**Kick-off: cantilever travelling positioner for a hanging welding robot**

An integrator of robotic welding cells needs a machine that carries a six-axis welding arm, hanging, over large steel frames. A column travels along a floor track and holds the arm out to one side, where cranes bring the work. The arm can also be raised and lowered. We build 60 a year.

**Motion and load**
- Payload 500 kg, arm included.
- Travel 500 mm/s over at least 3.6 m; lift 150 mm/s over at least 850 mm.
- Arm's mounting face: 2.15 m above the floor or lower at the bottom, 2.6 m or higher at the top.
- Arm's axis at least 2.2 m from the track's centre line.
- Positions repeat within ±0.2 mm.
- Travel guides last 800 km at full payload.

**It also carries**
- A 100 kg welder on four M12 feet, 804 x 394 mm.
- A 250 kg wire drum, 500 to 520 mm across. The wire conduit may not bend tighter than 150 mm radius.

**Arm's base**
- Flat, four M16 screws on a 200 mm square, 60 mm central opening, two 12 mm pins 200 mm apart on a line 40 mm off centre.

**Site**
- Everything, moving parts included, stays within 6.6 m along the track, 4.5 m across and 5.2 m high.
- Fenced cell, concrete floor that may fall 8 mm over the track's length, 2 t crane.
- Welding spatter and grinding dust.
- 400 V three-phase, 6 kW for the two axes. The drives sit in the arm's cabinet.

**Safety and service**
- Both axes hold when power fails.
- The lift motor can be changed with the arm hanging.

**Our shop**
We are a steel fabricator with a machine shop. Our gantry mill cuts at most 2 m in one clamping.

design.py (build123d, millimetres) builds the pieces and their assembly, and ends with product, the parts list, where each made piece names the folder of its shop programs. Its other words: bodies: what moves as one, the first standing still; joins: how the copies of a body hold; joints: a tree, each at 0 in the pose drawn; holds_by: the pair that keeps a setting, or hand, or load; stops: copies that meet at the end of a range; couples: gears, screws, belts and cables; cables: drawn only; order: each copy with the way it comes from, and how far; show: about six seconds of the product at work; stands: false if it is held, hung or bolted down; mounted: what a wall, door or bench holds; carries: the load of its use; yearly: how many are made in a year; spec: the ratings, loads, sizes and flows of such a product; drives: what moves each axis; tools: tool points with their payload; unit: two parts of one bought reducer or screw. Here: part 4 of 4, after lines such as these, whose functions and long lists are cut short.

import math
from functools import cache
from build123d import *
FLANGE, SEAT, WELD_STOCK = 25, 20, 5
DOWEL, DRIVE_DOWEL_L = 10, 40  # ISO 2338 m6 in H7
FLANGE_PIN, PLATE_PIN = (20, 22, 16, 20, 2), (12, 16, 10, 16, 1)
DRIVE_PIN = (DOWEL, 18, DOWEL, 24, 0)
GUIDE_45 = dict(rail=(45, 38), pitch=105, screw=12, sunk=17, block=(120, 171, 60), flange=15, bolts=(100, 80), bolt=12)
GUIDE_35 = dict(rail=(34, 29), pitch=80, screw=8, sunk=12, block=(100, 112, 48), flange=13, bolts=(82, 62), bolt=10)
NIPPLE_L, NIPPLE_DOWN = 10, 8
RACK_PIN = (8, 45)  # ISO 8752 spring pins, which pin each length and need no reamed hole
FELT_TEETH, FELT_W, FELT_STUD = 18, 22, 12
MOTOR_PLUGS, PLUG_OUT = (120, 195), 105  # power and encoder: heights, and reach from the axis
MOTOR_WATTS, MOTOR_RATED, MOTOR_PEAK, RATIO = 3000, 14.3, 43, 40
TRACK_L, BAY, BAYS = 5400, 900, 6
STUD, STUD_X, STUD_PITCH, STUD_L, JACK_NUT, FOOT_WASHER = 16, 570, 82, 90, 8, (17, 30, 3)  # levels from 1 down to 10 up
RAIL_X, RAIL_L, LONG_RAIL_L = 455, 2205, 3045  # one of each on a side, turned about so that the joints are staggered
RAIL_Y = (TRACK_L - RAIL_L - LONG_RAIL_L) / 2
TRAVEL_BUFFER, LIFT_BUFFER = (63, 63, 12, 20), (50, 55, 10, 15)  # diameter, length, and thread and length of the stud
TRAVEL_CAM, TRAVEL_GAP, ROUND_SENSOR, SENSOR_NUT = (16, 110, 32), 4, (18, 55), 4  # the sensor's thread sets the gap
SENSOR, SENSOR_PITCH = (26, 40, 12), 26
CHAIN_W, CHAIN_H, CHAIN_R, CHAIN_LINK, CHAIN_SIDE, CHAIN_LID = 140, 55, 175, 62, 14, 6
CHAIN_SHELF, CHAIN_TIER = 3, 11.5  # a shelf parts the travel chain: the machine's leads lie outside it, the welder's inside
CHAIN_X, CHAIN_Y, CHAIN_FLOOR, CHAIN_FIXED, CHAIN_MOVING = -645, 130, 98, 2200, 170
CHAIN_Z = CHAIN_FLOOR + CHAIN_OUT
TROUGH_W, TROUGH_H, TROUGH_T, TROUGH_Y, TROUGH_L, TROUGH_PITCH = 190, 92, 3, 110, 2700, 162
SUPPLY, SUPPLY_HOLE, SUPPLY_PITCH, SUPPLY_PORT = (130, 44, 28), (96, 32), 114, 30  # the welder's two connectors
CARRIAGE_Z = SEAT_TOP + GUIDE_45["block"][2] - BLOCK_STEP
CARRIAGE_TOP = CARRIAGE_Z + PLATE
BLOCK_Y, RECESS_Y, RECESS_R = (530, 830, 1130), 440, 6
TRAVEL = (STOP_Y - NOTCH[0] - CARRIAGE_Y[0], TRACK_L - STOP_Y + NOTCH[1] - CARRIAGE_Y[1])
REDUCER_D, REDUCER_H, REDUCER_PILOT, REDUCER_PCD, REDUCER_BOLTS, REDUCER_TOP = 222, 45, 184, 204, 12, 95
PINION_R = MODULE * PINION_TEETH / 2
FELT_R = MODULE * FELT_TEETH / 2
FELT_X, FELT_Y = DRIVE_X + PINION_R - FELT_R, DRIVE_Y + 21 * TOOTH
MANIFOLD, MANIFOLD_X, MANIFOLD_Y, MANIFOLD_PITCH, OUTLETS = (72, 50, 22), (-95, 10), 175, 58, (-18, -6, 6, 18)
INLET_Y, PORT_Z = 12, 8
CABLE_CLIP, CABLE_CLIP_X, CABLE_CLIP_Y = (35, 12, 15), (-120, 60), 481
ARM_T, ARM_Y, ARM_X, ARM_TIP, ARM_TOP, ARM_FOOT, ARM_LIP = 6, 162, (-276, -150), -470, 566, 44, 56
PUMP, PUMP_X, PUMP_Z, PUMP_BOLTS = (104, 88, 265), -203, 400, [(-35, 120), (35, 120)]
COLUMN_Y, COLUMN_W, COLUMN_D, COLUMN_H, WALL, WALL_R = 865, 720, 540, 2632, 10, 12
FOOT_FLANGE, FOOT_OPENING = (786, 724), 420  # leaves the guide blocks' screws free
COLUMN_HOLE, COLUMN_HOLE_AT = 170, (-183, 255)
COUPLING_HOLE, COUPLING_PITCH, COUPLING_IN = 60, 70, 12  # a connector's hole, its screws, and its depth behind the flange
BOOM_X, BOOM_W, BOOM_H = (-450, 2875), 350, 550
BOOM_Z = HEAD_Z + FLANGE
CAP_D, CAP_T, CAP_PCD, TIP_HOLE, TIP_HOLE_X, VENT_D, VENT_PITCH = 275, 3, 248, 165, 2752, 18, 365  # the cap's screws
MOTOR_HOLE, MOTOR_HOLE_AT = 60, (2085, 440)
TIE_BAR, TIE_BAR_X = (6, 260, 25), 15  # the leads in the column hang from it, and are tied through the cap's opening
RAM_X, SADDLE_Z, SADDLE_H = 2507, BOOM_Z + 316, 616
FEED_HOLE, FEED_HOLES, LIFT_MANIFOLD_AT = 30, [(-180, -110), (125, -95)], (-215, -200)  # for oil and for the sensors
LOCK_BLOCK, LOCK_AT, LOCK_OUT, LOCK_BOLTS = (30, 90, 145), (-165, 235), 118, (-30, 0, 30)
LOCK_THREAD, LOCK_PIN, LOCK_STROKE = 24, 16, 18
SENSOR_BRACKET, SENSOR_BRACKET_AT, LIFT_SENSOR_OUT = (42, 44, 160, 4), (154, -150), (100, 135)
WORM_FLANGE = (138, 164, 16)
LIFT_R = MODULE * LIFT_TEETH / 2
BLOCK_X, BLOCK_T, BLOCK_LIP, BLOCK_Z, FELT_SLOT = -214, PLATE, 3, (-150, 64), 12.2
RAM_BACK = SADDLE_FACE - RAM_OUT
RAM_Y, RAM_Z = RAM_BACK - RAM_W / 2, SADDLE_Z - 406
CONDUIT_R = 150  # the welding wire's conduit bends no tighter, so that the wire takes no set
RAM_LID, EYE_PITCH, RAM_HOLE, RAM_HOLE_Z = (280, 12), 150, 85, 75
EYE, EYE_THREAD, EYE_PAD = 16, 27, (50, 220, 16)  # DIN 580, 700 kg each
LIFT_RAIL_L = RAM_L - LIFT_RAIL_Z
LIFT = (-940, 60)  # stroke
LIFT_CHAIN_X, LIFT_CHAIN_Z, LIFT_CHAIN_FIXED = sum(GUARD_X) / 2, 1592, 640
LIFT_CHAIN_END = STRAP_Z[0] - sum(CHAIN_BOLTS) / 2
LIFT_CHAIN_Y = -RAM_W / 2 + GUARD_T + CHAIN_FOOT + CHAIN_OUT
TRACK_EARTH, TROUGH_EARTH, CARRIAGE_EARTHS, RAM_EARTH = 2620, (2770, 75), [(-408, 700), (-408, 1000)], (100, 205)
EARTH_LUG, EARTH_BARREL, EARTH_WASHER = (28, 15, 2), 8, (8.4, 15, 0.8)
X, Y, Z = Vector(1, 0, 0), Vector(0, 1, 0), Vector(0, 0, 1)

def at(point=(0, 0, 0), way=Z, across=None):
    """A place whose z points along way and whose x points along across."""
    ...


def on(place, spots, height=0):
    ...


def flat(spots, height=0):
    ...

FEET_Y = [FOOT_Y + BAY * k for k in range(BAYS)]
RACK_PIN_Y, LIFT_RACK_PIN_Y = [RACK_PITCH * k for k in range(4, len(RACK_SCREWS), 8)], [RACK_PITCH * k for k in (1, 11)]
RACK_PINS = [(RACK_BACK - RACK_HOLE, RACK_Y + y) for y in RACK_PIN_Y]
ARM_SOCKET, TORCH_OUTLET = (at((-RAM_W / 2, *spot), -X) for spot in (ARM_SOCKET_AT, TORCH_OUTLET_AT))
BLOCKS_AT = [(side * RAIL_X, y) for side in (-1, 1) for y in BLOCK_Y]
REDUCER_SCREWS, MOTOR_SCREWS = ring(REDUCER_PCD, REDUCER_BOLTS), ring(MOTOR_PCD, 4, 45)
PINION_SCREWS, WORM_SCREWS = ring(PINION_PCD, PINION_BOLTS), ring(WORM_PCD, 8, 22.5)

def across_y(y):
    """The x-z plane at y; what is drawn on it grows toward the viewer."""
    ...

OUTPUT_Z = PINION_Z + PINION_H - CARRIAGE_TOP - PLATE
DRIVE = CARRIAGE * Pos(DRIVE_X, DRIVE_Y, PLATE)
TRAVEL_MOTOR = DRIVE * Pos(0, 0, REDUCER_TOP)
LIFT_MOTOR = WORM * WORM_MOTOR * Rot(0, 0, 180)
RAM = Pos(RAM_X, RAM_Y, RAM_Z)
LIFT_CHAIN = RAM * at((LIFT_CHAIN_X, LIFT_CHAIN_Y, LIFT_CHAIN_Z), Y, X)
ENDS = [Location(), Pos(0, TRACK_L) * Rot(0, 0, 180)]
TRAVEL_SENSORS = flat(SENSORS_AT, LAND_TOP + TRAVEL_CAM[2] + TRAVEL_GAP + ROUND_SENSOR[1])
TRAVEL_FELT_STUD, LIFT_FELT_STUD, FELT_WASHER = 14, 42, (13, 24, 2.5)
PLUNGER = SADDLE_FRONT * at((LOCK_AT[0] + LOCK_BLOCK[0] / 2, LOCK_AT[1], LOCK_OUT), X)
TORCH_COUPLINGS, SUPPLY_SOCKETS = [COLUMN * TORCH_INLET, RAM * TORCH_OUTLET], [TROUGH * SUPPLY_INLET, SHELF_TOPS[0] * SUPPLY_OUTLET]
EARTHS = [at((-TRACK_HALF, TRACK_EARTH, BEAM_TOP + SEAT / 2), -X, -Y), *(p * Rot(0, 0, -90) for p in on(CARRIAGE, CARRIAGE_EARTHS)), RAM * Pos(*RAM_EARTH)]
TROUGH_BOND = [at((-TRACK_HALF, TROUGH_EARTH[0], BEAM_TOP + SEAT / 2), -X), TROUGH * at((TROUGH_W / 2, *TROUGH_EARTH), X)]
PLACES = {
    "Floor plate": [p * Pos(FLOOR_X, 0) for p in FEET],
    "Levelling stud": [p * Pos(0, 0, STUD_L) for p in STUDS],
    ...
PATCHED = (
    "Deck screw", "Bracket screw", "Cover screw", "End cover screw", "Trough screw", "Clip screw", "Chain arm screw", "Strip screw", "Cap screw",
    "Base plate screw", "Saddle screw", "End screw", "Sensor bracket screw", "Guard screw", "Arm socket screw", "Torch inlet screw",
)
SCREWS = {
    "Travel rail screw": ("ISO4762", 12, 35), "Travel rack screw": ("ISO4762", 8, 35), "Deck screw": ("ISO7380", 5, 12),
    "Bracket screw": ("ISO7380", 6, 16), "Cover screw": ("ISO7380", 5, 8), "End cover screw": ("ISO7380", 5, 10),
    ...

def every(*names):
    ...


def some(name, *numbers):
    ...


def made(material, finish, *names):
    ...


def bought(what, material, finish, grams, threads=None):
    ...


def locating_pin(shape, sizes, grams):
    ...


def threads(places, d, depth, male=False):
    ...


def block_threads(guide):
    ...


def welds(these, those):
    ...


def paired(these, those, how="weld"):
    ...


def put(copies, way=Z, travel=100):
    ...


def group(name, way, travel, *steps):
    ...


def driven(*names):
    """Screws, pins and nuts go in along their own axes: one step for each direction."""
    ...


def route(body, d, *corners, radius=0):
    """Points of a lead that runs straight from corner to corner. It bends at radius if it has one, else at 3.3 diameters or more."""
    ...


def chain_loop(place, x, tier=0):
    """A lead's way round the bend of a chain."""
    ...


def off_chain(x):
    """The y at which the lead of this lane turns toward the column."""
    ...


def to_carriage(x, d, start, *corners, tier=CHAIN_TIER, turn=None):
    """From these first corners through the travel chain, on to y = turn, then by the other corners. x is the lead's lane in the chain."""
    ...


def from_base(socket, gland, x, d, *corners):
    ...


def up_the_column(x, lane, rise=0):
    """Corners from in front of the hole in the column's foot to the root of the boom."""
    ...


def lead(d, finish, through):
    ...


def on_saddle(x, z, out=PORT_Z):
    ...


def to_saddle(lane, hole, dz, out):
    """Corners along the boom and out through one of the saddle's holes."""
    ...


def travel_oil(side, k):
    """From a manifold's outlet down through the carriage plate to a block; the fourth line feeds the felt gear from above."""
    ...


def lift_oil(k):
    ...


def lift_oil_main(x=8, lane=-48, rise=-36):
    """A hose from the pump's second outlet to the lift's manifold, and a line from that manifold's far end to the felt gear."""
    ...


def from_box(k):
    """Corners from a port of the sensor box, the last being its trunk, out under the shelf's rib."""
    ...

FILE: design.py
def through_clips(y, d):
    """Corners from the chain's side across the carriage, in front of the column."""
    return [(x, CABLE_CLIP_Y + y, CARRIAGE_TOP + d / 2 + 0.5 + up) for x, up in ((-400, 90), (-260, 0), (CABLE_CLIP_X[1] + 30, 0))]


def travel_sensor_lead(k):
    """Over the column's foot, which leaves the felt gear's holder free."""
    top, y, z = TRAVEL_SENSORS[k].position, COLUMN_Y - FOOT_FLANGE[1] / 2 + 20 - 6 * k, CARRIAGE_TOP + FLANGE + 4
    over = (CABLE_CLIP_X[1] + 60, y - 28, z), (CABLE_CLIP_X[1] + 100, y, z), (FELT_X, y, z), (top.X, y, top.Z + 35)
    return lead(4.5, "grey plastic", route("carriage", 4.5, *from_box(3 + k), *through_clips(13 - 5 * k, 4.5), *over, top + 35 * Z, top))


def lift_sensor_lead(k):
    x, z, out, lane = SENSOR_BRACKET_AT[0] - SENSOR[2] / 2, FEED_HOLES[1][1] - 3 + 6 * k, LIFT_SENSOR_OUT[k], -39 + 10 * k
    corners = *from_box(k), *up_the_column(-56 + 8 * k, lane, 25), *to_saddle(lane, 1, -3 + 6 * k, 4), on_saddle(x, z, 40), on_saddle(x, z, out), on_saddle(x, SENSOR_BRACKET_AT[1] + SENSOR[1] / 2, out)
    return lead(4.5, "grey plastic", route("carriage", 4.5, *corners))


def travel_motor_lead(socket, gland, x, d, finish, plug, y):
    end, level = (TRAVEL_MOTOR * Pos(0, PLUG_OUT, MOTOR_PLUGS[plug])).position, (CHAIN_X + 85, off_chain(x), CHAIN_Z + CHAIN_R + CHAIN_TIER)
    return lead(d, finish, from_base(socket, gland, x, d, level, *through_clips(y, d), (end.X, CABLE_CLIP_Y + y, end.Z), end))


def lift_motor_lead(socket, gland, x, d, finish, plug, lane, dx, y):
    end = (LIFT_MOTOR * Pos(0, PLUG_OUT, MOTOR_PLUGS[plug])).position
    hx, hz = MOTOR_HOLE_AT[0] + dx, BOOM_Z + MOTOR_HOLE_AT[1]
    corners = *up_the_column(x, lane), (1600, COLUMN_Y + lane, BOOM_MIDDLE), (hx, COLUMN_Y + lane, hz), (hx, y, hz), (end.X, y, end.Z), end
    return lead(d, finish, from_base(socket, gland, x, d, *corners))


def to_hanger(lane, x, below=0):
    """Corners from the root of the boom, out of its tip and up to the lift chain's fixed end."""
    fixed, roof, chain_x = RAM_Y + LIFT_CHAIN_Y + CHAIN_R, BOOM_Z + BOOM_H, RAM_X + LIFT_CHAIN_X + x
    return (TIP_HOLE_X + x, COLUMN_Y + lane, BOOM_MIDDLE - below), (TIP_HOLE_X + x, COLUMN_Y - 20, roof + 40), (chain_x, fixed + 45, roof + 130), (chain_x, fixed, roof + 250), (chain_x, fixed, RAM_Z + LIFT_CHAIN_Z - LIFT_CHAIN_FIXED)


def to_ram(x, d, drop, *corners, radius=0):
    """Round the lift chain's bend and out at its moving end, down by drop, then by these corners."""
    loop = [[body, p, [-v for v in way]] for body, p, way in chain_loop(LIFT_CHAIN, x)[::-1]]
    end = Vector(RAM_X + LIFT_CHAIN_X + x, RAM_Y + LIFT_CHAIN_Y - CHAIN_R, RAM_Z + LIFT_CHAIN_END)
    return loop + route("ram", d, end, end - drop * Z, *corners, radius=radius)


def into_ram(x, y, z, port):
    """Corners from under the chain's end through the ram's side hole, at (y, z) in it, to a connector in the far wall."""
    inside = Vector(RAM_X, RAM_Y + y, RAM_Z + RAM_HOLE_Z + z)
    return inside + (LIFT_CHAIN_X + x - 5) * X, inside + 85 * X, port + 55 * X, port


def behind(connector, u=0):
    return (connector * Pos(u, 0, -COUPLING_IN)).position


def arm_lead(d=18, x=34, lane=45):
    down = to_ram(0, d, 55, *into_ram(0, 20, 12, behind(RAM * ARM_SOCKET)))
    return lead(d, "black rubber", from_base(2, 0, x, d, *up_the_column(x, lane), *to_hanger(lane, 0)) + down)


def supply_lead(k, x, d, finish):
    """One of the welder's leads, in the travel chain's inner tier."""
    inlet, outlet = behind(SUPPLY_SOCKETS[0], (k - 1) * SUPPLY_PORT), behind(SUPPLY_SOCKETS[1], (1 - k) * SUPPLY_PORT)
    start, below = (inlet, (CHAIN_X + x, inlet.Y, inlet.Z)), (outlet.X, outlet.Y, CHAIN_Z + CHAIN_R - CHAIN_TIER)
    return lead(d, finish, to_carriage(x, d, start, below, outlet, tier=-CHAIN_TIER, turn=outlet.Y))


def torch_lead(u, x, d, finish, drop, hole, radius=0):
    """From the connector over the welder to the one on the ram. In column and boom it lies in a second row.
    A lead with a radius of its own sweeps from the chain through the ram's side hole aslant, under the others."""
    inlet, outlet, lane, row, below = behind(TORCH_COUPLINGS[0], u), behind(TORCH_COUPLINGS[1], -u), 1.1 * u + 5, TIE_BAR_X + (TIE_BAR[0] + d) / 2 + 0.5, 40
    up = inlet, (row, inlet.Y, inlet.Z), (row, COLUMN_Y + lane, BOOM_Z - 300), (row, COLUMN_Y + lane, BOOM_MIDDLE - below)
    beside, *inside = into_ram(x, *hole, outlet)
    down = inside if radius else [beside, *inside]
    return lead(d, finish, route("carriage", d, *up, *to_hanger(lane, x, below), radius=radius) + to_ram(x, d, drop, *down, radius=radius))


def earth_leads(d=6, x=17, lane=64):
    """From the track to the carriage, from there to the ram, and from the track to the trough."""
    track, inward, onward, ram, seat, trough = ([(p * Pos(EARTH_LUG[0] + out, 0, EARTH_BARREL / 2 + 0.5)).position for out in (0, 35)] for p in EARTHS + TROUGH_BOND)
    over_trough, beside = (CHAIN_X + TROUGH_W / 2, TRACK_EARTH - 110, CHAIN_FLOOR + TROUGH_H + 20), CARRIAGE_EARTHS[0][0]
    first = to_carriage(x, d, (*track, over_trough), (beside, 540, 400), *inward[::-1])
    second = route("carriage", d, *onward, (beside, onward[1].Y - 30, 400), (beside, 540, 430), *up_the_column(x, lane, -22), *to_hanger(lane, 25))
    ways = first, second + to_ram(25, d, 160, ram[1] + 30 * X, ram[0]), route("track", d, *seat, *trough[::-1])
    return [lead(d, "green-yellow plastic", way) for way in ways]


ENTRY_X, ENTRY_Z = COLUMN_HOLE_AT[0] + 10, CARRIAGE_TOP + COLUMN_HOLE_AT[1] - 20
BOOM_MIDDLE = BOOM_Z + BOOM_H / 2
GREY, ORANGE, S235 = "#dadbdc paint", "#e94e26 paint", "mild steel S235"
SERVO = "AC servo motor 3 kW 400 V, 14.3 N m at 2000 rpm, 3000 rpm at most, 130 flange, with 24 V 20 N m brake and multi-turn absolute encoder"
PLANETARY, WORM_UNIT, BALL_BEARING = "planetary flange reducer 40:1, 650 N m", "worm gearbox size 90, 40:1, 600 N m", "ball bearing 6208-2RS"
FELT, LIMIT = "felt lubrication pinion, module 3, 18 teeth, on its axle", "inductive limit sensor 24 V PNP normally closed"
LONG_CHAIN, SHORT_CHAIN = (f"closed cable chain 140 x 55, R175, {length} m, end links with tie combs" for length in (2.9, 2.6))
PLUNGER_UNIT = f"indexing plunger M{LOCK_THREAD} x 2, hardened pin {LOCK_PIN}, stroke {LOCK_STROKE}, with rest position"
BEAMS, BACKS, MEMBERS = every("Track beam"), every("Beam back"), every("Cross member", "End member")
SEATS = [every("Near rack seat", "Rack seat", "Far rack seat"), every("Near rail seat", "Rail seat", "Far rail seat")]
DIAPHRAGMS = [every("Beam diaphragm")[:BAYS], every("Beam diaphragm")[BAYS:]]
HALVES, PADS = ["Column rear-1", "Column front-1"], ["Inner pad-1", "Outer pad-1"]
TRAVEL_GEARS = every("Planetary output", "Travel pinion", "Pinion screw")
LIFT_GEARS = every("Worm output", "Pinion shaft", "Shaft sleeve", "Shaft key", "End washer", "End screw", "Bearing inner ring")
ROTORS = [["Servo rotor-1", "Planetary input-1"], ["Servo rotor-2", "Worm input-1"]]
FELT_GEARS = ["Travel felt gear-1", "Lift felt gear-1"]
NAMES = [name for name in PLACES if not name.startswith("Earth")]
EARTHED = [list(stud) for stud in zip(every("Earth lug"), every("Earth washer"), every("Earth screw"))]
ON_CARRIAGE = [c for c in every(*NAMES[NAMES.index("Travel block"):NAMES.index("Ram tube")]) if c not in TRAVEL_GEARS + LIFT_GEARS + sum(ROTORS, []) + FELT_GEARS + ["Plunger pin-1"]]
NEAR_RAILS, FAR_RAILS, RAIL_JOINTS = ["Travel rail-1", "Long travel rail-1"], ["Travel rail-2", "Long travel rail-2"], (RAIL_Y + RAIL_L, RAIL_Y + LONG_RAIL_L)
NEAR_RAIL_SCREWS = [c for c, p in zip(every("Travel rail screw"), PLACES["Travel rail screw"]) if p.position.Y < RAIL_JOINTS[p.position.X > 0]]
FAR_RAIL_SCREWS = [c for c in every("Travel rail screw") if c not in NEAR_RAIL_SCREWS]


def drive(joint, k, efficiency, r, most, speed):
    """Newtons at the rack. Above its rated speed the motor gives its rated power, not its rated torque."""
    torque = min(MOTOR_RATED, MOTOR_WATTS / (speed / r * RATIO))
    rated, peak = (round(at_pinion / r * 1000, -2) for at_pinion in (torque * RATIO * efficiency, min(MOTOR_PEAK * RATIO * efficiency, most)))
    return {"joint": joint, "by": [f"Servo case-{k}", f"Servo rotor-{k}"], "rated": rated, "peak": peak, "speed": speed, "brake": True}


product = {
    "name": "Cantilever travelling positioner",
    "yearly": 60,
    "pieces": {
        **made(S235, GREY, "Floor plate", "Foot plate", "Foot rib", "Track beam", "Cross member", "End member", "Rail seat", "Rack seat", "Deck stringer", "Stop post", "Travel cam", "Trough arm", "Cover bracket", "Trough"),
        **made(S235, GREY, "Carriage plate", "Drive plate", "Adjuster", "Chain arm", "Chain plate", "Column foot", "Column rear", "Column front", "Column diaphragm", "Column head", "Side knee", "Front knee", "Column strip", "Striker"),
        **made(S235, GREY, "Shelf back", "Shelf rib", "Welder shelf", "Drum shelf", "Boom flange", "Boom shell", "Boom back", "Boom end", "Boom diaphragm", "Boom rib", "Inner pad", "Outer pad", "Tie bar"),
        **made(S235, GREY, "Sensor bracket", "Stand bracket", "Stand post", "Stand arm", "Stand tie", "Chain guide", "Chain hanger", "Ram tube", "Ram flange", "Ram lid", "Lift rail seat", "Lift rack seat", "Stop lug", "Lug gusset", "Lift cam"),
        **made(S235, GREY, "Beam diaphragm", "Beam back", "Near rail seat", "Far rail seat", "Near rack seat", "Far rack seat", "Felt holder", "Eye pad", "Lock bar", "Lug pad"),
        **made(S235, "#efefed paint", "Deck sheet"),
        **made(S235, ORANGE, "Edge cover", "End cover", "Boom cap", "Guard strap", "Ram guard"),
        **made(S235, "zinc steel", "Base plate", "Saddle", "Reducer wall", "Bearing block", "Stop block", "Lock block"),
        **made("steel C45", "blackened steel", "Bearing cap", "Shaft sleeve", "End washer"),
        **made("case-hardening steel 16MnCr5", "steel", "Travel pinion", "Pinion shaft"),
        **made("stainless steel 304", "stainless steel", "Hoop", "Hoop upright"),
        **{name: {"bought": f"{standard} M{d}x{length}" + " with thread lock patch DIN 267-28" * (name in PATCHED)} for name, (standard, d, length) in SCREWS.items()},
        "Levelling stud": {"bought": f"ROD M{STUD}x{STUD_L}"},
        "Jack nut": {"bought": f"ISO4035 M{STUD}"},
        "Foot washer": {"bought": f"ISO7089 M{STUD}"},
        "Foot nut": {"bought": f"ISO4032 M{STUD}"},
        "Lock nut": {"bought": "ISO4035 M8"},
        "Earth nut": {"bought": "ISO4032 M8"},
        "Slot washer": {"bought": "ISO7089 M10"},
        "Felt washer": {"bought": f"ISO7089 M{FELT_STUD}"},
        "Felt nut": {"bought": f"ISO4032 M{FELT_STUD}"},
        **{name: {"bought": "ISO7040 M5"} for name in ("Base socket nut", "Trough chain nut", "Hanger chain nut", "Inlet nut", "Outlet nut")},
        "Flange dowel": locating_pin("round", FLANGE_PIN, 81),
        "Flange diamond pin": locating_pin("diamond", FLANGE_PIN, 68),
        "Plate dowel": locating_pin("round", PLATE_PIN, 22),
        "Plate diamond pin": locating_pin("diamond", PLATE_PIN, 19),
        "Drive diamond pin": locating_pin("diamond", DRIVE_PIN, 22),
        **{f"{axis} rack pin": bought(f"spring pin ISO 8752 {RACK_PIN[0]} x {RACK_PIN[1]}", "spring steel", "blackened steel", 11) for axis in ("Travel", "Lift")},
        "Drive dowel": {"bought": f"ISO2338 {DOWEL}x{DRIVE_DOWEL_L}"},
        "Shaft key": bought("parallel key DIN 6885 A 10 x 8 x 80", "steel", "steel", 49),
        "Travel rail": bought(f"profile guide rail HGR45 x {RAIL_L}", "steel", "steel", 23000),
        "Long travel rail": bought(f"profile guide rail HGR45 x {LONG_RAIL_L}", "steel", "steel", 31700),
        "Lift rail": bought(f"profile guide rail HGR35 x {LIFT_RAIL_L}", "steel", "steel", 10300),
        # Blocks come preloaded and matched to their rail: within a set, their datum sides differ by 0.03 at most
        "Travel block": bought("linear guide block HGW45HC", "steel", "steel", 3690, block_threads(GUIDE_45)),
        "Lift block": bought("linear guide block HGW35CC", "steel", "steel", 1560, block_threads(GUIDE_35)),
        "Travel rack": bought("hardened rack, module 3, 29 x 29, matched set of five lengths of 1018", "steel", "blackened steel", 29500),
        "Lift rack": bought("hardened rack, module 3, 29 x 29 x 1602", "steel", "blackened steel", 9300),
        "Servo case": bought(SERVO, "aluminium", "#3a3d42 paint", 9000),
        "Servo rotor": bought(SERVO, "steel", "steel", 3500),
        "Planetary case": bought(PLANETARY, "steel", "steel", 13000, threads(flat(MOTOR_SCREWS, REDUCER_TOP), 8, 22)),
        "Planetary input": bought(PLANETARY, "steel", "steel", 550),
        "Planetary output": bought(PLANETARY, "steel", "steel", 8000, threads([at((x, y, OUTPUT_Z), -Z) for x, y in PINION_SCREWS], 10, 22)),
        "Worm case": bought(WORM_UNIT, "aluminium", "#383c42 paint", 7200, threads(flat(WORM_SCREWS), 10, 20)),
        "Worm flange": bought(WORM_UNIT, "aluminium", "aluminium", 800, threads(flat(MOTOR_SCREWS), 8, WORM_FLANGE[2])),
        "Worm input": bought(WORM_UNIT, "steel", "steel", 1600),
        "Worm output": bought(WORM_UNIT, "steel", "steel", 3900),
        "Bearing outer ring": bought(BALL_BEARING, "steel", "steel", 240),
        "Bearing inner ring": bought(BALL_BEARING, "steel", "steel", 130),
        "Travel felt axle": bought(FELT, "steel", "steel", 190, threads([Location()], FELT_STUD, TRAVEL_FELT_STUD, True)),
        "Lift felt axle": bought(FELT, "steel", "steel", 100, threads([Pos(0, 0, -BLOCK_T / 2)], FELT_STUD, LIFT_FELT_STUD - BLOCK_T / 2, True)),
        "Travel felt gear": bought(FELT, "felt", "#b5322a plastic", 20),
        "Lift felt gear": bought(FELT, "felt", "#b5322a plastic", 20),
        "Plunger body": bought(PLUNGER_UNIT, "steel", "blackened steel", 150, threads([Location()], LOCK_THREAD, LOCK_BLOCK[0], True)),
        "Plunger pin": bought(PLUNGER_UNIT, "steel", "blackened steel", 110),
        "Travel buffer": bought("cellular polyurethane buffer 63 x 63, M12 stud, 340 J", "rubber", "black rubber", 170, threads([Location()], *TRAVEL_BUFFER[2:], True)),
        "Lift buffer": bought("solid polyurethane buffer 50 x 55, 90 Shore A, M10 stud", "rubber", "black rubber", 150, threads([Location()], *LIFT_BUFFER[2:], True)),
        "Travel sensor": bought(f"{LIMIT}, M18 x 1, range 8 mm", "brass", "zinc steel", 60, threads([Location()], *ROUND_SENSOR, True)),
        "Sensor nut": bought("lock nut M18 x 1", "brass", "zinc steel", 8, threads([Pos(0, 0, SENSOR_NUT)], ROUND_SENSOR[0], SENSOR_NUT)),
        "Lift sensor": bought(f"{LIMIT}, range 4 mm", "PBT-GF30", "grey plastic", 30),
        **{f"{name} grommet": bought(f"rubber grommet for a hole of {d}", "rubber", "black rubber", round(0.23 * d)) for name, d in (("Column", COLUMN_HOLE), ("Tip", TIP_HOLE), ("Motor", MOTOR_HOLE), ("Feed", FEED_HOLE), ("Ram", RAM_HOLE))},
        "Travel chain": bought(LONG_CHAIN, "PA6-GF30", "black plastic", 6600),
        "Travel chain bend": bought(LONG_CHAIN, "PA6-GF30", "black plastic", 1900),
        "Lift chain": bought(SHORT_CHAIN, "PA6-GF30", "black plastic", 5500),
        "Lift chain end": bought(SHORT_CHAIN, "PA6-GF30", "black plastic", 2300),
        "Oil pump": bought("central oil pump 24 V 20 W, 1 litre, two outlets, with level switch", "aluminium", "#eeeeee paint", 2400, threads(on(across_y(0), PUMP_BOLTS), 6, 14)),
        "Manifold": bought("oil metering manifold", "aluminium", "zinc steel", 220),
        "Line clip": bought("clip for four 4 mm oil lines", "steel", "zinc steel", 7),
        "Cable clip": bought("lined saddle clip for cables, 35 x 15", "steel", "zinc steel", 14),
        "Sensor box": bought("M12 distribution box 24 V, five ports", "PBT-GF30", "black plastic", 250),
        "Base socket": bought("heavy-duty connector 500 V 35 A, surface housing", "aluminium", "grey paint", 450),
        "Arm socket": bought("flanged circular connector 500 V 25 A for the arm", "aluminium", "aluminium", 220),
        **{f"Supply {end}": bought("modular connector for the welder: mains 400 V 32 A, work return 350 A, shielding gas", "aluminium", "grey paint", 380) for end in ("inlet", "outlet")},
        # Torch current and wire are live against the work, and the work is earthed: neither may touch column or ram
        **{f"Torch {end}": bought("torch connector, brass contacts in an insulating flange: welding current 350 A, shielding gas, wire", "PBT-GF30 V0", "black plastic", 450) for end in ("inlet", "outlet")},
        "Earth lug": bought("tubular cable lug 10 mm2, M8", "copper", "zinc steel", 6),
        "Earth washer": bought("toothed lock washer DIN 6797 A 8.4", "spring steel", "zinc steel", 1),
        "Lifting eye": bought(f"eye bolt DIN 580 M{EYE}", "steel", "zinc steel", 280, threads([Location()], EYE, EYE_THREAD, True)),
    },
    "bodies": {
        "track": every(*NAMES[:NAMES.index("Travel block")]) + EARTHED[0] + EARTHED[4] + EARTHED[5] + ["Earth nut-1"],
        "carriage": ON_CARRIAGE + EARTHED[1] + EARTHED[2],
        "ram": every(*NAMES[NAMES.index("Ram tube"):]) + EARTHED[3],
        "travel pinion": TRAVEL_GEARS,
        "travel rotor": ROTORS[0],
        "travel felt": FELT_GEARS[:1],
        "lift pinion": LIFT_GEARS,
        "lift rotor": ROTORS[1],
        "lift felt": FELT_GEARS[1:],
        "lock": ["Plunger pin-1"],
    },
    # MAG fillet welds, and butt welds on edges bevelled by hand; the stainless hoops are TIG welded. The drive's round dowels and its key are shut in.
    "joins": [
        *(join for beam, back, inside in zip(BEAMS, BACKS, DIAPHRAGMS) for join in welds(inside, [beam, back])), *paired(BACKS, BEAMS),
        *welds(BEAMS + BACKS, MEMBERS), *(join for beam, row in zip(BEAMS, SEATS) for join in welds(row, [beam]) + paired(row, row[1:])), *welds(every("Deck stringer"), MEMBERS),
        *paired(every("Foot plate"), [b for b in BEAMS for _ in FEET_Y]), *paired(every("Foot rib"), [b for b in BEAMS for _ in FEET_Y]), *paired(every("Foot rib"), every("Foot plate")),
        *paired(every("Stop post"), [s for row in SEATS for s in row[::2]]), *paired(every("Stop post"), [b for b in BEAMS for _ in ENDS]), *paired(every("Travel cam"), SEATS[0][::2]), *welds(every("Trough arm"), BEAMS[1:]),
        *welds(every("Column diaphragm", "Column front"), HALVES[:1]), *welds(every("Column foot", "Column head"), HALVES), *welds(every("Side knee", "Front knee"), ["Column head-1"]),
        *paired(every("Side knee"), HALVES + HALVES[::-1]), *welds(some("Front knee", 1, 2), HALVES[1:]), *welds(some("Front knee", 3, 4), HALVES[:1]),
        *welds(some("Shelf rib", 1, 2), ["Shelf back-1", "Welder shelf-1"]), *welds(some("Shelf rib", 3, 4), ["Shelf back-2", "Drum shelf-1"]), *paired(every("Welder shelf", "Drum shelf"), every("Shelf back")),
        *welds(every("Hoop"), every("Hoop upright")), ["Hoop-1", "Drum shelf-1", "weld"],
        *welds(every("Boom diaphragm", "Boom back", "Boom end", "Boom flange", "Tie bar") + PADS + some("Boom rib", 4, 5, 6), ["Boom shell-1"]), *welds(every("Boom end") + some("Boom rib", 1, 2, 3), ["Boom back-1"]), *welds(every("Boom rib"), ["Boom flange-1"]),
        *welds(["Stand post-2", "Stand arm-1"], ["Stand bracket-1"]), ["Stand arm-1", "Stand post-1", "weld"], *welds(every("Stand post"), ["Stand tie-1", "Chain guide-1"]), ["Chain hanger-1", "Chain guide-1", "weld"],
        *welds(every("Ram flange", "Ram lid", "Lift rail seat", "Lift rack seat", "Lock bar", "Lug pad", "Lift cam"), ["Ram tube-1"]), ["Eye pad-1", "Ram lid-1", "weld"],
        *welds(every("Lug pad"), every("Lift rail seat")), *paired(every("Stop lug", "Lug gusset"), 2 * every("Lug pad")), *paired(every("Lug gusset"), every("Stop lug")),
        ["Bearing inner ring-1", "Pinion shaft-1", "press"],
        *paired(every("Flange dowel", "Flange diamond pin"), 2 * ["Carriage plate-1", "Column head-1"], "press"),
        *paired(every("Plate dowel", "Plate diamond pin"), 2 * ["Outer pad-1", "Base plate-1"], "press"),
        *paired(every("Drive diamond pin"), 2 * ["Saddle-1"], "press"),
        *paired(every("Travel rack pin", "Lift rack pin"), len(RACK_PINS) * ["Travel rack-1"] + len(LIFT_RACK_PIN_Y) * ["Lift rack-1"], "press"),
    ],

    # The ranges run from buffer to buffer. The limit sensors switch 60 before that on the travel and 20 on the lift,
    # which lets an axis stop from full speed; the controller keeps 10 off the sensors.
    "joints": [
        {"name": "travel", "type": "slide", "on": "track", "moves": "carriage", "at": [0, BLOCK_Y[1], CARRIAGE_Z], "axis": [0, 1, 0], "range": list(TRAVEL)},
        {"name": "lift", "type": "slide", "on": "carriage", "moves": "ram", "at": [RAM_X, RAM_BACK + SEAT, SADDLE_Z], "axis": [0, 0, 1], "range": list(LIFT)},
        {"name": "lock", "type": "slide", "on": "carriage", "moves": "lock", "at": list(PLUNGER.position), "axis": [1, 0, 0], "range": [0, LOCK_STROKE], "holds_by": ["Plunger body-1", "Plunger pin-1"]},
        *({"name": name, "type": "hinge", "on": "carriage", "moves": name, "at": list(place.position), "axis": axis} for name, place, axis in (
            ("travel pinion", DRIVE, [0, 0, 1]), ("travel rotor", TRAVEL_MOTOR, [0, 0, 1]), ("travel felt", PLACES["Travel felt gear"][0], [0, 0, 1]),
            ("lift pinion", PLACES["Bearing inner ring"][0], [1, 0, 0]), ("lift rotor", LIFT_MOTOR, [0, 0, 1]), ("lift felt", PLACES["Lift felt gear"][0], [1, 0, 0]))),
    ],
    "stops": [
        {"joint": "travel", "at": TRAVEL[0], "between": ["Striker-1", "Travel buffer-1"]},
        {"joint": "travel", "at": TRAVEL[1], "between": ["Striker-4", "Travel buffer-3"]},
        {"joint": "lift", "at": LIFT[0], "between": ["Stop lug-2", "Lift buffer-2"]},
        {"joint": "lift", "at": LIFT[1], "between": ["Stop lug-1", "Lift buffer-1"]},
        *({"joint": "lock", "at": end, "between": ["Plunger pin-1", "Plunger body-1"]} for end in (0, LOCK_STROKE)),
    ],
    "couples": [
        {"follows": "travel pinion", "drive": "travel", "ratio": -math.degrees(1 / PINION_R), "between": ["Travel pinion-1", "Travel rack-1"]},
        {"follows": "travel felt", "drive": "travel", "ratio": -math.degrees(1 / FELT_R), "between": ["Travel felt gear-1", "Travel rack-1"]},
        {"follows": "travel rotor", "drive": "travel pinion", "ratio": RATIO, "between": ["Planetary input-1", "Planetary output-1"], "unit": True},
        {"follows": "lift pinion", "drive": "lift", "ratio": -math.degrees(1 / LIFT_R), "between": ["Pinion shaft-1", "Lift rack-1"]},
        {"follows": "lift felt", "drive": "lift", "ratio": -math.degrees(1 / FELT_R), "between": ["Lift felt gear-1", "Lift rack-1"]},
        {"follows": "lift rotor", "drive": "lift pinion", "ratio": RATIO, "between": ["Worm input-1", "Worm output-1"], "unit": True},
    ],
    # Efficiencies: 0.94 for the planetary reducer, and for the worm 0.45, as it starts or creeps under load. The drives limit
    # the peak to what the planetary reducer and the 6208 bear. The worm doesn't lock itself: the plunger pins the ram before
    # its motor comes off, and a ram whose drive has failed is hoisted by its eyes to the next hole.
    "drives": [drive("travel", 1, 0.94, PINION_R, 1100, 500), drive("lift", 2, 0.45, LIFT_R, 420, 150)],
    "tools": [{"on": "Ram flange-1", "at": [RAM_X, RAM_Y, RAM_Z - FLANGE], "payload_kg": 500}],
    # Supply, from the robot's cabinet through the three base sockets. The cabinet holds the breakers, the 24 V supply with
    # its fuses, the two servo drives, which guard the motors against overload, and the two-channel stop circuit, which
    # removes their torque and drops both brakes.
    #   400 V, 9 A rated and 27 A peak, from each drive: socket 1, 4 x 2.5 mm2 with earth, to the servo's power plug
    #   24 V 1 A from each drive's brake output: a 2 x 1 mm2 pair in the same cable
    #   5 V 0.2 A and data from each drive's encoder input: socket 2, a shielded cable to the servo's encoder plug
    #   24 V 2 A from the cabinet's I/O unit: socket 2, a trunk to the sensor box; from there to four limit sensors
    #     (safety inputs) and the oil pump (one output, one level input)
    #   400 V 16 A and data for the arm: socket 3, through both chains to the socket in the ram's inboard wall
    #   Earth, 10 mm2: from the cabinet to the track's stud, from the track to the trough, and through both chains to studs on the carriage and the ram
    # The welding circuit. The welder and the wire feeder on the arm plug in at its connectors.
    #   400 V 32 A from the hall's fused outlet, 4 x 6 mm2; work return, 70 mm2; shielding gas: from the connector in the
    #     trough's wall, through the travel chain's inner tier, to the connector in the welder's shelf
    #   Welding current 350 A, 70 mm2; gas; wire conduit: from the connector over the welder, through column, boom and
    #     lift chain, to the connector in the ram's inboard wall
    # Leads are tied to the combs at both ends of each chain.
    "cables": [
        travel_motor_lead(0, -8, -48, 13, "orange rubber", 0, -2),
        travel_motor_lead(1, -11, -20, 7, "green rubber", 1, -13),
        lift_motor_lead(0, 8, -33, 13, "orange rubber", 0, 12, 12, 618),
        lift_motor_lead(1, 0, -9, 7, "green rubber", 1, -10, -12, 638),
        lead(9, "grey rubber", from_base(1, 11, 4, 9, *from_box(5)[::-1])),
        arm_lead(),
        *earth_leads(),
        supply_lead(0, -40, 12, "blue rubber"),
        supply_lead(1, -22, 16, "black rubber"),
        supply_lead(2, -2, 17, "black rubber"),
        torch_lead(-17, 48, 12, "blue plastic", CONDUIT_R + 5, (2, -20), radius=CONDUIT_R),
        torch_lead(0, -24, 17, "black rubber", 65, (-4, 16)),
        torch_lead(17, -45, 12, "blue rubber", 80, (-24, 2)),
        *(travel_sensor_lead(k) for k in range(2)),
        *(lift_sensor_lead(k) for k in range(2)),
        lead(5, "grey plastic", route("carriage", 5, *from_box(2), (-430, 530, ENTRY_Z + 50), (PUMP_X - 25, 400, ENTRY_Z + 50), (PUMP_X - 25, ARM_Y + ARM_T + PUMP[1], ENTRY_Z + 50))),
        # Oil. The pump's two outlets feed the manifolds' through bores, and each side outlet meters one point. The lift's
        # felt gear has a metering nipple in its manifold's end port; the two ports without a line are plugged.
        lead(6, "steel", route("carriage", 6, (PUMP_X, MANIFOLD_Y + INLET_Y, PUMP_Z), (PUMP_X, MANIFOLD_Y + INLET_Y, CARRIAGE_TOP + PORT_Z), (MANIFOLD_X[0] - MANIFOLD[0] / 2 - NIPPLE_L, MANIFOLD_Y + INLET_Y, CARRIAGE_TOP + PORT_Z))),
        lead(6, "steel", route("carriage", 6, *((x + side * (MANIFOLD[0] / 2 + NIPPLE_L), MANIFOLD_Y + INLET_Y, CARRIAGE_TOP + PORT_Z) for x, side in zip(MANIFOLD_X, (1, -1))))),
        *(travel_oil(side, k) for side, lines in ((-1, 3), (1, 4)) for k in range(lines)),
        *lift_oil_main(),
        *(lift_oil(k) for k in range(4)),
    ],
    "order": [
        put("Floor plate"), *driven("Levelling stud", "Jack nut"),
        *group(
            "track frame", Z, 100,
            *group("outer beam", Z, 100, put(BEAMS[:1]), put(DIAPHRAGMS[0], -X, 150), put(BACKS[:1], -X)), put(MEMBERS, -X),
            *group("inner beam", -X, 100, put(BEAMS[1:]), put(DIAPHRAGMS[1], X, 150), put(BACKS[1:], X)),
            *(put(list(pair)) for pair in zip(*SEATS)), put("Deck stringer"), put("Foot plate", -Z), put("Foot rib"), put(some("Stop post", 1, 3), -Y), put(some("Stop post", 2, 4), Y), put("Travel cam"), put("Trough arm", -X),
        ),
        *driven("Foot washer", "Foot nut", *EARTHED[0], *EARTHED[4]),
        put(NEAR_RAILS), *driven(*NEAR_RAIL_SCREWS),
        *({"put": some("Travel block", k), "path": [[0, RAIL_JOINTS[x > 0] + 200 - y, 0], [0, 0, 100]]} for k, (x, y) in enumerate(BLOCKS_AT, 1)),
        put(FAR_RAILS), *driven(*FAR_RAIL_SCREWS),
        put("Travel rack"), *driven("Travel rack screw", "Travel rack pin", "Travel buffer"),
        put("Deck sheet"), *driven("Deck screw"),
        *group("carriage plate", Z, 150, put("Carriage plate"), *driven("Flange dowel-1", "Flange diamond pin-1"), put(some("Striker", 1, 2), -Y), put(some("Striker", 3, 4), Y), *driven("Striker screw")),
        *driven("Travel block screw", "Travel sensor", "Sensor nut"),
        *group("travel drive", Z, 150, put("Drive plate"), put(every("Planetary case", "Planetary input", "Planetary output")), *driven("Planetary screw"), put("Travel pinion", -Z), *driven("Pinion screw")),
        put("Adjuster"), *driven("Adjuster screw"), *group("push screws", -X, 60, put(["Push screw-1"]), put(["Lock nut-1"], X, 60)), *group("second push screw", -X, 60, put(["Push screw-2"]), put(["Lock nut-2"], X, 60)),
        *driven("Slot washer", "Drive plate screw"), put(["Servo case-1", "Servo rotor-1"]), *driven(*some("Servo screw", 1, 2, 3, 4)),
        put(some("Manifold", 1, 2)), put(every("Line clip", "Cable clip")), *driven("Clip screw", *some("Manifold screw", 1, 2, 3, 4), *EARTHED[1], *EARTHED[2]),
        *group(
            "column", Z, 150,
            put(HALVES[:1]), put("Column diaphragm", X, 400), put(HALVES[1:], X, 400), put("Column foot", -Z), put("Column head"),
            *(put(some(knee, k, k + 1), side * way, 150) for knee, way in (("Side knee", -Y), ("Front knee", X)) for k, side in ((1, 1), (3, -1))),
            *driven("Flange dowel-2", "Flange diamond pin-2"),
        ),
        *driven("Foot screw", "Column grommet", "Torch inlet", "Torch inlet screw"),
        *group("travel felt", Z, 120, put("Felt holder"), put(every("Travel felt axle", "Travel felt gear"), -Z)), *driven("Felt holder screw"),
        *group("boom", Z, 100, put("Boom shell"), put("Tie bar", Y, 400), put("Boom diaphragm", Y, 400), put("Boom back", Y), put(["Boom end-1"], -X), put(["Boom end-2"], X), put("Boom flange", -Z), put("Boom rib"), put(PADS, -Y), *driven("Plate dowel-1", "Plate diamond pin-1")),
        *driven("Head screw", "Tip grommet", "Motor grommet", "Feed grommet"), *group("base plate", -Y, 100, put("Base plate"), *driven("Plate dowel-2", "Plate diamond pin-2")), *driven("Base plate screw"),
        *group(
            "lift", -Y, 150,
            put("Saddle"),
            *group("worm", -Y, 100, put("Reducer wall"), put(every("Worm case", "Worm flange", "Worm input", "Worm output"), -X), *driven("Worm screw")),
            *driven("Wall screw"),
            *group("shaft", X, 260, put("Bearing block"), put(every("Bearing outer ring", "Bearing inner ring"), -X), put("Bearing cap", -X), *driven("Bearing cap screw"), put("Pinion shaft", X, 300), put("Shaft sleeve", -X, 300), put("Shaft key", Y, 30)),
            *driven("Bearing block screw"), put("Drive dowel", Y), put("Drive diamond pin", Y), put("End washer", -X), *driven("End screw"),
            put(["Servo case-2", "Servo rotor-2"]), *driven(*some("Servo screw", 5, 6, 7, 8)),
            *group("lock", -Y, 100, put("Lock block"), put(every("Plunger body", "Plunger pin"), -X)), *driven("Lock block screw"),
            put("Stop block", -Y), *driven("Stop block screw", "Lift buffer"), put(["Manifold-3"], -Y), *driven(*some("Manifold screw", 5, 6)),
            *group("sensors", -Y, 100, put("Sensor bracket"), put("Lift sensor", -X), *driven("Lift sensor screw")),
            *driven("Sensor bracket screw"),
            *group(
                "ram", -Y, 350,
                put("Ram tube"), put("Lift rail seat", Y), put("Lug pad", Y), put("Stop lug", Y), put("Lug gusset", Y), put("Lift rack seat", -X), put("Lock bar", -X), put("Lift cam", X), put("Ram flange", -Z),
                *group("lid", Z, 100, put("Ram lid"), put("Eye pad", -Z)), *driven("Lifting eye", "Ram grommet", *EARTHED[3], "Arm socket", "Torch outlet", "Arm socket screw"),
                put("Lift rail", Y), *driven("Lift rail screw"), put("Lift rack", -X), *driven("Lift rack screw", "Lift rack pin"), put(some("Lift block", 1, 3), Z, 1700), put(some("Lift block", 2, 4), Z, 1200),
            ),
            *driven("Lift block screw"),
        ),
        *driven("Saddle screw"),
        *group("lift felt", -Z, 120, put(every("Lift felt axle", "Lift felt gear")), *driven("Felt washer", "Felt nut")),
        *group("stand", Z, 150, put("Stand bracket"), put(["Stand post-2"]), put("Stand tie", -X), put(["Stand post-1"], -X), put("Stand arm", -X), put("Chain guide", Y), put("Chain hanger", -Y)),
        *driven("Stand screw"),
        put(every("Lift chain", "Lift chain end"), X, 250), *driven("Hanger chain screw", "Hanger chain nut"),
        *group("guard", -Y, 100, put("Ram guard"), put("Guard strap", -Y), *driven("Guard screw")), *driven("Strap screw", "Guard chain screw"),
        *group("trough", Z, 300, put("Trough"), *driven(*EARTHED[5], "Earth nut"), put("Base socket"), *driven("Base socket screw", "Base socket nut", "Supply inlet", "Inlet screw", "Inlet nut")), *driven("Trough screw"),
        put(some("Cover bracket", 1, 2, 3, 4, 5), X, 150), put(some("Cover bracket", 6, 7, 8, 9, 10), -X, 150), *driven("Bracket screw"),
        put(some("Edge cover", 1, 3, 5, 7, 9, 11), Z, 130), put(some("Edge cover", 2, 4, 6, 8, 10, 12), Z, 130), *driven("Cover screw"),
        *group("chain arm", Z, 100, put("Chain arm"), put("Oil pump", Y), *driven("Pump screw"), put("Chain plate"), *driven("Chain plate screw")),
        *driven("Chain arm screw"), put(every("Travel chain", "Travel chain bend"), -Y, 2400), *driven("Trough chain screw", "Trough chain nut", "Arm chain screw"),
        put(["End cover-1"], -Y), put(["End cover-2"], Y), *driven("End cover screw"),
        *group("welder shelf", -X, 100, put(["Shelf back-1"]), put(some("Shelf rib", 1, 2), -X), put("Welder shelf"), *driven("Supply outlet", "Outlet screw", "Outlet nut")),
        *group("drum shelf", Y, 100, put(["Shelf back-2"]), put(some("Shelf rib", 3, 4), Y), put("Drum shelf"), put(["Hoop-1"]), put("Hoop upright"), put(["Hoop-2"])),
        *driven("Shelf screw", "Sensor box", "Box screw"), put("Column strip", -Y, 30), *driven("Strip screw"), put("Boom cap"), *driven("Cap screw"),
    ],
    "show": [
        {"move": {"travel": 600, "lift": -600}, "seconds": 4},
        {"move": {"travel": 2150}, "seconds": 3.2, "steady": True},
        {"move": {"travel": 0, "lift": 0}, "seconds": 4.5},
    ],
    "carries": [{"on": ["Ram flange-1"], "newtons": 4900}, {"on": ["Welder shelf-1"], "newtons": 1000}, {"on": ["Drum shelf-1"], "newtons": 2500}],
    # It works inside a fence, and only anchored: with its payload the centre of mass lies outside the feet.
    "stands": False,
    "mounted": every("Floor plate"),
    # The volts are the drives'; brakes, sensors and pump have 24 V from the cabinet
    "spec": {"grams": 3500000, "volts": 400, "watts": 6000},
}
